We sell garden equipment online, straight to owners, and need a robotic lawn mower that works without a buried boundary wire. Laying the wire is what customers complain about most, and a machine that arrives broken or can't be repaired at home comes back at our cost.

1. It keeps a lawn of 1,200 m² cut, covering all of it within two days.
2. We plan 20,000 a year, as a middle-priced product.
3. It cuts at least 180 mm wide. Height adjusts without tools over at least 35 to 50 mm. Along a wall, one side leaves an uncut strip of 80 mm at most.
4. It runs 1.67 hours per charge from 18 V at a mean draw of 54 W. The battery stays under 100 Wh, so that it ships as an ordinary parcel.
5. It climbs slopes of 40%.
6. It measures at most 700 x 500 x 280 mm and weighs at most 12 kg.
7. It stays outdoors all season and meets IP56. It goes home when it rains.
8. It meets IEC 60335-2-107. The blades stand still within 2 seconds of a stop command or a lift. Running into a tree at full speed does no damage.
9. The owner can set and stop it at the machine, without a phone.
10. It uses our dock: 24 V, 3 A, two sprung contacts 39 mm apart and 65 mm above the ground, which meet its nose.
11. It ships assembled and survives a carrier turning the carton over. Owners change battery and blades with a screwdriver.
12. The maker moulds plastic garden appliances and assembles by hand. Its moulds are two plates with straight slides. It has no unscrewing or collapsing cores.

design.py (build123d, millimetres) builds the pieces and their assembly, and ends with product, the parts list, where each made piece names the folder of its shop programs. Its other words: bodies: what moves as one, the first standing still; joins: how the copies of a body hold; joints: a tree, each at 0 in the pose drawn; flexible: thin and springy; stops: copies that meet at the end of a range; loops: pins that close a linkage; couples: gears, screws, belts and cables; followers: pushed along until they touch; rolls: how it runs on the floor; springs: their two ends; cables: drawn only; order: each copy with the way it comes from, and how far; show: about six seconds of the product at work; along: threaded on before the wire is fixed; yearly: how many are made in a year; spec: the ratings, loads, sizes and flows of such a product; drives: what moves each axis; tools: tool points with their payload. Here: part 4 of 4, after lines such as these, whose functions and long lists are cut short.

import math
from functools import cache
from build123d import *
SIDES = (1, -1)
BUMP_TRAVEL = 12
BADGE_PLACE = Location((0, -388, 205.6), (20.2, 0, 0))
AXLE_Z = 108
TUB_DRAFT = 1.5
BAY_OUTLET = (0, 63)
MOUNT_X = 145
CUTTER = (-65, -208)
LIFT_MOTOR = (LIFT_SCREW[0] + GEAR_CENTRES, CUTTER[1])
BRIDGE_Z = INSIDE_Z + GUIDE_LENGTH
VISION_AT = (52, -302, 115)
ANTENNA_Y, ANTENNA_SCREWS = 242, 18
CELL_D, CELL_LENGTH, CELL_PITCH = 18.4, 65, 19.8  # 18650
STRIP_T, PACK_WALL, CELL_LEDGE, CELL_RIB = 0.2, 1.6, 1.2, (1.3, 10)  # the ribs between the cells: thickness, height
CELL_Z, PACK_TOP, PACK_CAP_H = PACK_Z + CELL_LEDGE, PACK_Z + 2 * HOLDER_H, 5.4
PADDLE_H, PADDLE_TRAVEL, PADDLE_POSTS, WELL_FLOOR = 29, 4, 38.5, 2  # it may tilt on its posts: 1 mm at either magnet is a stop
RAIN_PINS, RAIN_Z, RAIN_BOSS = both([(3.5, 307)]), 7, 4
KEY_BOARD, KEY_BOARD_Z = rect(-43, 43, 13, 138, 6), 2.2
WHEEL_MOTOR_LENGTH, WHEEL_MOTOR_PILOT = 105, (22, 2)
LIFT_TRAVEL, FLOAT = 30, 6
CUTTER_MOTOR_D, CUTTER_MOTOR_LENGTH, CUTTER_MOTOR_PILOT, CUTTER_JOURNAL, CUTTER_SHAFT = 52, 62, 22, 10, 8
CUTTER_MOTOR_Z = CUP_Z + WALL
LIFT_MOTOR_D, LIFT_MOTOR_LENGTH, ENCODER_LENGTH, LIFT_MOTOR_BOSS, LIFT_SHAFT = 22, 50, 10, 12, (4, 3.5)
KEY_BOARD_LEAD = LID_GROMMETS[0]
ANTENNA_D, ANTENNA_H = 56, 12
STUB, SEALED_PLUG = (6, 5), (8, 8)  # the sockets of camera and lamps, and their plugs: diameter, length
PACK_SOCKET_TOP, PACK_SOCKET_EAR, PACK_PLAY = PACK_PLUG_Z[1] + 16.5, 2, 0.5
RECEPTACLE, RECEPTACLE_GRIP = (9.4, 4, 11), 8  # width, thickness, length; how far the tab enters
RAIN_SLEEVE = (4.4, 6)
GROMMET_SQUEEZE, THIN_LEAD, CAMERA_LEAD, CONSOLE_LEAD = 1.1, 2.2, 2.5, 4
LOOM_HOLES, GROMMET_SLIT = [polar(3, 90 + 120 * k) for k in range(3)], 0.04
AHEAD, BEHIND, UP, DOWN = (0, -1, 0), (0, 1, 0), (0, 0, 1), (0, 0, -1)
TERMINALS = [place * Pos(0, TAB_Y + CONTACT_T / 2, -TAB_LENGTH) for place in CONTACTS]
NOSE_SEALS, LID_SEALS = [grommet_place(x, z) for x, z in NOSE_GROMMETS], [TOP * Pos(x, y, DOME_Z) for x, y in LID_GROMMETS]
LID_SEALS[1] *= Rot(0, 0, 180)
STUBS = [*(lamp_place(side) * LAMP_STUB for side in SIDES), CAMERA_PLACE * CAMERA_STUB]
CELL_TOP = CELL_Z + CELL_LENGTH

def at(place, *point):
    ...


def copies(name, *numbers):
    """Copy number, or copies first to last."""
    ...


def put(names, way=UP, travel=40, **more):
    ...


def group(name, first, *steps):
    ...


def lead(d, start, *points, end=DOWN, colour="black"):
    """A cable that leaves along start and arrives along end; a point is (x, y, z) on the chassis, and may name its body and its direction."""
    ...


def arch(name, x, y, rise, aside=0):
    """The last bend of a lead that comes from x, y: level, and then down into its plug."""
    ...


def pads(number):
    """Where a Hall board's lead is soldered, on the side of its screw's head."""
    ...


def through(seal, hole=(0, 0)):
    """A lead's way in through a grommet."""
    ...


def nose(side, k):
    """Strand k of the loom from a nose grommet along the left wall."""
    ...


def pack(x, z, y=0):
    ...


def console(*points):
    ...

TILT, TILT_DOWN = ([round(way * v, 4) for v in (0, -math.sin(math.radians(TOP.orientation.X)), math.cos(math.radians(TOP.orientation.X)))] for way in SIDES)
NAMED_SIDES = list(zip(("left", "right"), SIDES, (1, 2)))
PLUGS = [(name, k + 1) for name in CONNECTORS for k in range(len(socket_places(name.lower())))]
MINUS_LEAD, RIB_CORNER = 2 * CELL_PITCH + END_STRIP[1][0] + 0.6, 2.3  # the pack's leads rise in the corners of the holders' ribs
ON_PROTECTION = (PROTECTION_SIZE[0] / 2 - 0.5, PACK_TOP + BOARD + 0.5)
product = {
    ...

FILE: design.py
    # Rails. 18 V (21 V full), 10 A, 19 A for a moment: ten cells, protection board, pack plug, battery lead, main fuse, and the main switch, a transistor that the
    # power key closes and the controller holds. 24 V, 3 A: nose contacts, dock leads, fuse, charger; in the dock it feeds the regulators itself, so that the charger sees
    # the pack alone, and the pack's thermistor has a lead to the charger. 5 V, 3 A and 3.3 V, 0.5 A: regulators on the main board.
    # Wheel and cutter motors (3 A; their drivers limit it to 6 A, and a shunt reports it): a brushless driver each, phases and Hall sensors in one lead.
    # The wheels' drivers brake by shorting the windings; a relay brakes the cutter whenever its coil is dead. Lift motor (0.5 A) and its encoder: bridge driver, pulsed to 12 V.
    # Lamps: 5 V through a transistor. Vision computer with its camera, and antenna: 5 V and a serial line. Key board with display, and the rain pins: 3.3 V, console plug.
    # Seven Hall boards, two channels each, 3.3 V: lift-off at both casters, cutting height, collision on both sides, and both ends of the stop paddle.
    # Any of the four stop channels clears a latch, which brakes and blocks all drives without the controller; only the power key sets it again.
    # A lead with several cores is drawn as one strand
    "cables": [
        lead(5, UP, (*BAY_OUTLET, PACK_SOCKET_TOP), (8, 44, 199, (0.3, -1, 0)), *arch("battery", 13, 20, 30), colour="red"),
        lead(THIN_LEAD, UP, (BAY_OUTLET[0] + 5, BAY_OUTLET[1], PACK_SOCKET_TOP), (16, 46, 196, (0.4, -1, 0)), (21, -20, 171, (0, -1, -0.3)), (30, -90, 150), *arch("thermistor", 36, -100, 12), colour="white"),
        lead(2, UP, pack(MINUS_LEAD, CELL_Z, RIB_CORNER), (*pack(MINUS_LEAD, PACK_TOP - 4, RIB_CORNER), UP), (*pack(MINUS_LEAD - 6.5, PACK_TOP + 2.4, RIB_CORNER), (-1, 0, 0)),
             pack(*ON_PROTECTION, RIB_CORNER), end=(-1, 0, 0)),
        lead(2, (1, 0, 0.6), pack(-2 * CELL_PITCH, CELL_TOP + STRIP_T), pack(-ON_PROTECTION[0], ON_PROTECTION[1]), end=(1, 0, 0), colour="red"),
        *(lead(1, UP, pack(k * CELL_PITCH + RIB_CORNER, z, RIB_CORNER), *([(*pack(k * CELL_PITCH + RIB_CORNER, PACK_TOP - 2, RIB_CORNER), UP)] if z == CELL_Z else []),
               pack(*to, RIB_CORNER), end=end, colour="white")  # balancing
          for k, z, to, end in ((-1.5, CELL_Z, (-ON_PROTECTION[0], ON_PROTECTION[1]), (1, 0, 0)), (-0.5, CELL_TOP + STRIP_T, (RIB_CORNER - CELL_PITCH / 2, PACK_TOP), UP),
                                (0.5, CELL_Z, (RIB_CORNER + CELL_PITCH / 2, PACK_TOP), UP))),
        lead(1, (-0.5, 0, 1), pack(1.5 * CELL_PITCH, CELL_TOP + STRIP_T, -4), pack(*ON_PROTECTION, -4), end=(-1, 0, 0), colour="white"),
        *(lead(1, UP, pack(CELL_PITCH / 2 - 3, CELL_Z + CELL_LENGTH / 2, 3 * side), pack(CELL_PITCH / 2 - 3, PACK_TOP, 3 * side), end=UP) for side in SIDES),  # thermistors, bonded to the middle cells
        *(lead(4.5, (-side, 0, 0), (side * (MOUNT_X - WHEEL_MOTOR_LENGTH), 0, AXLE_Z + 8), (side * 20, -4, 136, (0, -0.3, 1)), *arch(f"{name} wheel", side * 22, -14, 20))
          for name, side, _ in NAMED_SIDES),
        lead(4.5, UP, (CUTTER[0], CUTTER[1] - 8, CUTTER_MOTOR_Z + CUTTER_MOTOR_LENGTH, "carriage"), (-73, -200, 175, "carriage", (-0.4, 0.9, 0.1)), (-94, -166, 170, (-0.2, 1, -0.25)),
             *arch("cutter", -90, -143, 17)),
        lead(3, BEHIND, (LIFT_MOTOR[0], LIFT_MOTOR[1] + LIFT_MOTOR_D / 2 - 0.5, BRIDGE_Z - LIFT_MOTOR_LENGTH - ENCODER_LENGTH / 2), (20, -170, 142), (4, -149, 152, (-1, 0.1, 0)), *arch("lift", 4, -149, 14)),
        lead(THIN_LEAD, DOWN, pads(2), (-16, -157, 162, (-0.6, 0.7, -0.3)), *arch("height", -30, -154, 14)),
        # The camera's lead lies in a loop of 300 mm, so that the shell can be stood beside the mower to plug it.
        lead(CAMERA_LEAD, (1, 0, 0), (*at(STUBS[2], 0, 0, SEALED_PLUG[1]), "shell"), (38, -398, 172, (1, 0, 0)), (50, -400, 160, DOWN), (38, -402, 148, (-1, 0, -0.1)), (-36, -402, 134, (-1, 0, 0)),
             (-47, -401, 145, UP), (-36, -399, 156, (1, 0, 0)), (-14, -395, 154, (1, 0.2, -0.1)), *through(NOSE_SEALS[0]), (30, -338, 150), at(Pos(*VISION_AT), 0, -23, 9)),
        lead(3.5, UP, at(Pos(*VISION_AT), 0, 23, 9), (56, -262, 142), (68, -205, 154, BEHIND), (48, -152, 162), (16, -128, 158), *arch("vision", 10, -128, 16)),
        *(cable for name, side, k in NAMED_SIDES for cable in (
            lead(THIN_LEAD, UP, pads(k - 1), (side * 70, -392, 157, (-side, 0, 0)), (side * 59, -392, 143, (-side * 0.2, 0, -1)), (side * 40, -390, 127, (-side, 0.2, 0)), *nose(side, 0),
                 (88 + side * 2, -150, 146), (60, -130 + side * 2, 146, (-1, 0, 0)), *arch(f"{name} caster", 50, -126, 14)),
            lead(THIN_LEAD, BEHIND, (*at(STUBS[k - 1], 0, 0, SEALED_PLUG[1]), "shell"), (side * 161, -408, 103, (-side, 0, 0.4)), (side * 111, -412, 120, (-side, 0, 0)),
                 (side * 70, -402, 120), (side * 38, -391, 120, (-side, 0.3, 0)), *nose(side, 1), (80 + side, -164 + side * 2, 138), *arch("lamps", 70, -162, 12, side * 2.5)),
            lead(THIN_LEAD, (side, 0, 0), (*at(TERMINALS[k - 1], side * RECEPTACLE[0] / 2, 0, 0), "shell"), (side * 36, -456, 94, (0, 0.3, 1)), (side * 36, -436, 112, BEHIND),
                 (side * 26, -412, 114), *nose(side, 2), (94 + side * 2, -162, 134), *arch("dock", 95, -148, 12, side * 4), colour="red" if side > 0 else "black"),
            # The leads from the lid hang in loops: it lifts 150 mm, and their plugs can be reached.
            lead(THIN_LEAD, DOWN, pads(k + 2), (side * 94, -104, 156, (0, 1, -0.3)), (side * 100, 6, 150, BEHIND), (side * 86, 22, 152, (-side, 0, 0)), (side * 72, 6, 150, AHEAD), *arch(f"{name} bump", side * 70, -10, 14)),
            lead(THIN_LEAD, DOWN, pads(k + 4), (-18, -92 + side * 3, 184 + side * 2, (-1, 0, -0.1)), (-62, -70, 182 + side * 2, (-0.3, 1, 0)), (-64, 6, 178 + side * 2, BEHIND), (-48, 22, 174 + side * 2, (1, 0, -0.2)),
                 (-32 + side * 3, 2, 168, AHEAD), *arch(f"{name} stop", -26, 0, 20)))),
        lead(CONSOLE_LEAD, TILT_DOWN, *console((*KEY_BOARD_LEAD, KEY_BOARD_Z)), through(LID_SEALS[0])[1], (22, -128, 184, (1, 0, -0.1)), (62, -100, 178, BEHIND), (64, -4, 174, BEHIND), (48, 14, 172, (-1, 0, 0)),
             (33, -4, 168, AHEAD), *arch("console", 33, 0, 22)),
        lead(THIN_LEAD, BEHIND, *console((0, ANTENNA_Y + ANTENNA_D / 2, 5.5)), *through(LID_SEALS[1], LOOM_HOLES[0]), (-14, 22, 202, (-0.6, -1, -0.1)), (-30, -60, 192, (0, -1, -0.2)), (-24, -108, 172, (0.3, -1, -0.3)),
             (-10, -118, 162, (1, 0, -0.3)), (0, -102, 154, (0, 1, -0.2)), *arch("antenna", -2, -100, 16)),
        *(lead(THIN_LEAD, AHEAD, *console((x, y - RAIN_SLEEVE[0] / 2, 1.2), (x * 0.8, y - 13, 4)), *through(LID_SEALS[1], hole), (x + 18, 22, 206, (0.6, -1, -0.1)), (x + 40, -60, 194, (0, -1, -0.2)),
               (x + 46, -106, 170, (0, -1, -0.5)), (x + 42, -116, 156, (-0.3, 0, -1)), (x + 36, -100, 146, (0, 1, 0.1)), *arch("console", 32 + x, -100, 12, 5 * x / abs(x)))
          for (x, y), hole in zip(RAIN_PINS, LOOM_HOLES[1:])),
    ],
    "order": [
        {"put": ["Chassis tub-1"]}, put("Bellows", DOWN), put("Bellows ring", travel=90),
        put("Vent", DOWN, 15), put("Pack socket"), put(copies("Socket screw", 1, 2)), put("Lift bush", travel=90), put("Guide rod", travel=90),
        group("spindle", ["Lift screw-1"], put("Lift nut", travel=55)), put(["@spindle"], travel=100),
        group("cup", ["Cutter cup-1"], put("Height magnet"), put("Cup seal", travel=100), put(copies("Cutter arm", 1, 2), AHEAD), put(copies("Arm pin", 1, 2), (-1, 0, 0), 55),
              put("Arm bracket", AHEAD, 70), put(copies("Arm pin", 3, 4), (-1, 0, 0), 55), put(copies("Arm clip", 1, 4), travel=15), put("Lift shoe", (1, 0, 0), 25)),
        put(["@cup"], travel=130), put(copies("Bracket screw", 1, 4), travel=90), put("Cutter guard", DOWN), put(["Cutter motor-1", "Cutter shaft-1"], travel=140),
        *(put(copies(name, 1, 4), DOWN) for name in ("Screw sleeve", "Cutter motor washer", "Cutter motor screw")),
        group("bridge", ["Lift bridge-1"], put(["Lift bush-2"], DOWN), put(["Lift motor-1", "Lift shaft-1"], DOWN), put(copies("Lift motor screw", 1, 4)), put("Lift pinion"),
              put(["Hall board-3"], DOWN), put(["Hall board screw-3"], DOWN)),
        put(["@bridge"], travel=80), put(copies("Bridge screw", 1, 3)), put("Lift gear"),

        *(step for name, side, k in NAMED_SIDES for out, back in [((side, 0, 0), (-side, 0, 0))] for step in (
            # The bearing is pressed by its outer ring into the bare mount, which lies on the anvil. The motor's shaft slides through it, and the seal follows over the shaft's lead-in.
            group(f"{name} drive", [f"Motor mount-{k}"], put([f"Bearing outer ring-{k}", f"Bearing inner ring-{k}"], out, 50), put([f"Wheel motor-{k}", f"Wheel shaft-{k}"], back, 50),
                  *(put(copies(part, 4 * k - 3, 4 * k), out) for part in ("Sealing washer", "Wheel motor screw")), put([f"Lip seal-{k}"], out, 50), put([f"Mount seal-{k}"], back, 115)),
            put([f"@{name} drive"], out, 120), put(copies("Mount screw", 4 * k - 3, 4 * k), out))),
        group("main board", ["Main board-1"], put([f"{name} socket-{k}" for name, k in PLUGS])), put(["@main board"], travel=90), put(copies("Main board screw", 1, 6), travel=80),
        put("Vision computer", travel=80), put(copies("Vision screw", 1, 4), travel=80), put([f"{name} plug-{k}" for name, k in PLUGS], travel=80),
        *(step for name, _, k in NAMED_SIDES for step in (
            group(f"{name} caster wheel", [f"Caster half-{2 * k}"], put([f"Caster half-{2 * k - 1}"], (1, 0, 0))),
            group(f"{name} caster", [f"Caster leg-{k}"], put([f"Stem pin-{k}"], (1, 0, 0)), put([f"Stem washer-{k}"]), put([f"Axle clip-{k}"], (1, 0, 0), 60),
                  put([f"@{name} caster wheel"], (1, 0, 0), 60), put([f"Caster washer-{k}"], (1, 0, 0)), put([f"Axle cap-{k}"], (1, 0, 0))))),
        group("front axle", ["Caster beam-1"], put(copies("Caster bush", 1, 2), DOWN), put(copies("Caster bush", 3, 4)), put(copies("Hall board", 1, 2)), put(copies("Hall board screw", 1, 2))),
        put(["@front axle"], DOWN, 50), put(copies("Beam screw", 1, 4), DOWN), *(put([f"@{name} caster"], DOWN, 60) for name, _, _ in NAMED_SIDES),
        *(put(copies(name, 1, 2)) for name in ("Stem retainer", "Stem magnet", "Stem screw")),
        # The leads go through the open holes with their plugs on; then the split grommets close round them.
        put(["Camera grommet-1", *copies("Loom grommet", 1, 2)], at(Rot(90 + TUB_DRAFT, 0, 0), *UP), 15),
        group("paddle", ["Stop paddle-1"], put(copies("Stop magnet", 1, 2), TILT_DOWN)), group("key board", ["Key board-1"], put("Display", TILT)),
        group("console", ["Console-1"], put("Display window", TILT), put("Key film", TILT), put("Light pipe", TILT), put(copies("Rain pin", 1, 2), TILT), put(copies("Rain sleeve", 1, 2), TILT_DOWN),
              put("Key mat", TILT_DOWN), put(["@key board"], TILT_DOWN), put(copies("Key board screw", 1, 6), TILT_DOWN), put(copies("Stop spring", 1, 2), TILT),
              put(["@paddle"], TILT), put(copies("Paddle washer", 1, 2), TILT_DOWN), put(copies("Paddle screw", 1, 2), TILT_DOWN)),
        group("lid", ["Lid-1"], put(["Console grommet-1", "Loom grommet-3"], TILT, 15), put(copies("Hall board", 4, 7), DOWN), put(copies("Hall board screw", 4, 7), DOWN), put("Antenna", TILT),
              put(copies("Sealing washer", 15, 16), TILT_DOWN, 60), put(copies("Antenna screw", 1, 2), TILT_DOWN, 60), put("Console gasket", TILT), put("Top panel", TILT), put("Panel insert", TILT),
              put(["@console"], TILT), put(copies("Sealing washer", 9, 14), TILT_DOWN, 60), put(copies("Console screw", 1, 6), TILT_DOWN, 60)),
        put("Main seal"), put(["@lid"], travel=60), put(copies("Lid screw", 1, 14), travel=70), put("Handle", DOWN, 140), put(copies("Handle screw", 1, 2), travel=70),
        put("Cutter hub", DOWN), put("Hub washer", DOWN), put("Hub screw", DOWN),
        group("disc", ["Blade disc-1"], put(copies("Blade insert", 1, 3), DOWN)), put(["@disc"], DOWN), put(copies("Hub washer", 2, 4), DOWN), put(copies("Hub screw", 2, 4), DOWN),
        *(step for name, side, k in NAMED_SIDES for step in (
            group(f"{name} wheel", [f"Wheel core-{k}"], put([f"Wheel tread-{k}"], (side, 0, 0), 60)),  # the tread is moulded on
            *(put([part], (side, 0, 0), 60) for part in (f"@{name} wheel", f"Wheel washer-{k}", f"Wheel screw-{k}", f"Hub cap-{k}")))),
        group("hood", ["Hood-1"], put("Badge", at(Rot(*BADGE_PLACE.orientation), *UP)), put("Camera bezel", AHEAD), put("Camera", BEHIND, 25), put(["Sealed plug-3"], (1, 0, 0), 15)),
        group("shell", ["Skirt-1"], put(copies("Bump magnet", 1, 2), DOWN), put(["@hood"], travel=110), put(copies("Nose screw", 1, 2), DOWN, 140), put(copies("Hood screw", 1, 6), DOWN, 170)),
        put(copies("Shell post", 1, 4)), put(["@shell"], travel=220), put(copies("Post washer", 1, 4), DOWN), put(copies("Post screw", 1, 4), DOWN, 60),
        group("contacts", ["Contact carrier-1"], put(copies("Charging contact", 1, 2), AHEAD)),
        group("bumper", ["Bumper-1"], *(put(copies(name, 1, 2), AHEAD) for name in ("Lamp bezel", "Lamp")),
              put(["@contacts"], BEHIND), put(copies("Contact screw", 1, 2), BEHIND)),
        put(copies("Bump spring", 1, 2), AHEAD), put(["@bumper"], AHEAD, 130), put(copies("Bumper screw", 1, 4), DOWN),
        {"put": copies("Contact plug", 1, 2), "path": [[0, RECEPTACLE_GRIP + 1, 0], [0, 0, -70]]},  # from below
        *({"put": [f"Sealed plug-{k}"], "path": [[0, STUB[1] + 1, 0], [-side * 20, 0, 0], [0, 0, -70]]} for _, side, k in NAMED_SIDES),  # from below, beside the end tabs
        group("battery", ["Cell holder-1"], *(put([cell], travel=70) for cell in copies("Cell", 1, 10)), put(["Cell holder-2"]), put(["Cell bridge-1", "Cell bridge-2", "End strip-1"], DOWN),
              put(["Cell bridge-3", "Cell bridge-4", "End strip-2"]), put("Protection board"), put("Pack plug"), put("Pack cap"), put("Pack foot", DOWN), put(copies("Battery pad", 1, 2))),
        put(["@battery"], DOWN, 120), group("cover", ["Battery cover-1"], put("Battery gasket")), put(["@cover"], DOWN, 60), put(copies("Cover screw", 1, 4), DOWN, 60),
        put(copies("Blade", 1, 3), DOWN), put(copies("Blade screw", 1, 3), DOWN),
    ],
    "show": [
        {"move": {"cutting height": -LIFT_TRAVEL}, "seconds": 1.2},
        {"move": {"blade disc": -2160, "roll": 500}, "seconds": 2, "steady": True},
        {"move": {"shell": BUMP_TRAVEL, "blade disc": -2520}, "seconds": 0.3},
        {"move": {"shell": 0, "roll": 300, "left caster.turn": 180, "right caster.turn": 180, "blade disc": -3600}, "seconds": 1.2},
        {"move": {"stop paddle": -PADDLE_TRAVEL}, "seconds": 0.3},
        {"move": {"stop paddle": 0, "cutting height": 0}, "seconds": 1},
    ],
    "spec": {"size": [620, 445, 250], "grams": 10900, "volts": 18, "watts": 54, "ip": 56, "run_hours": 1.67},
}
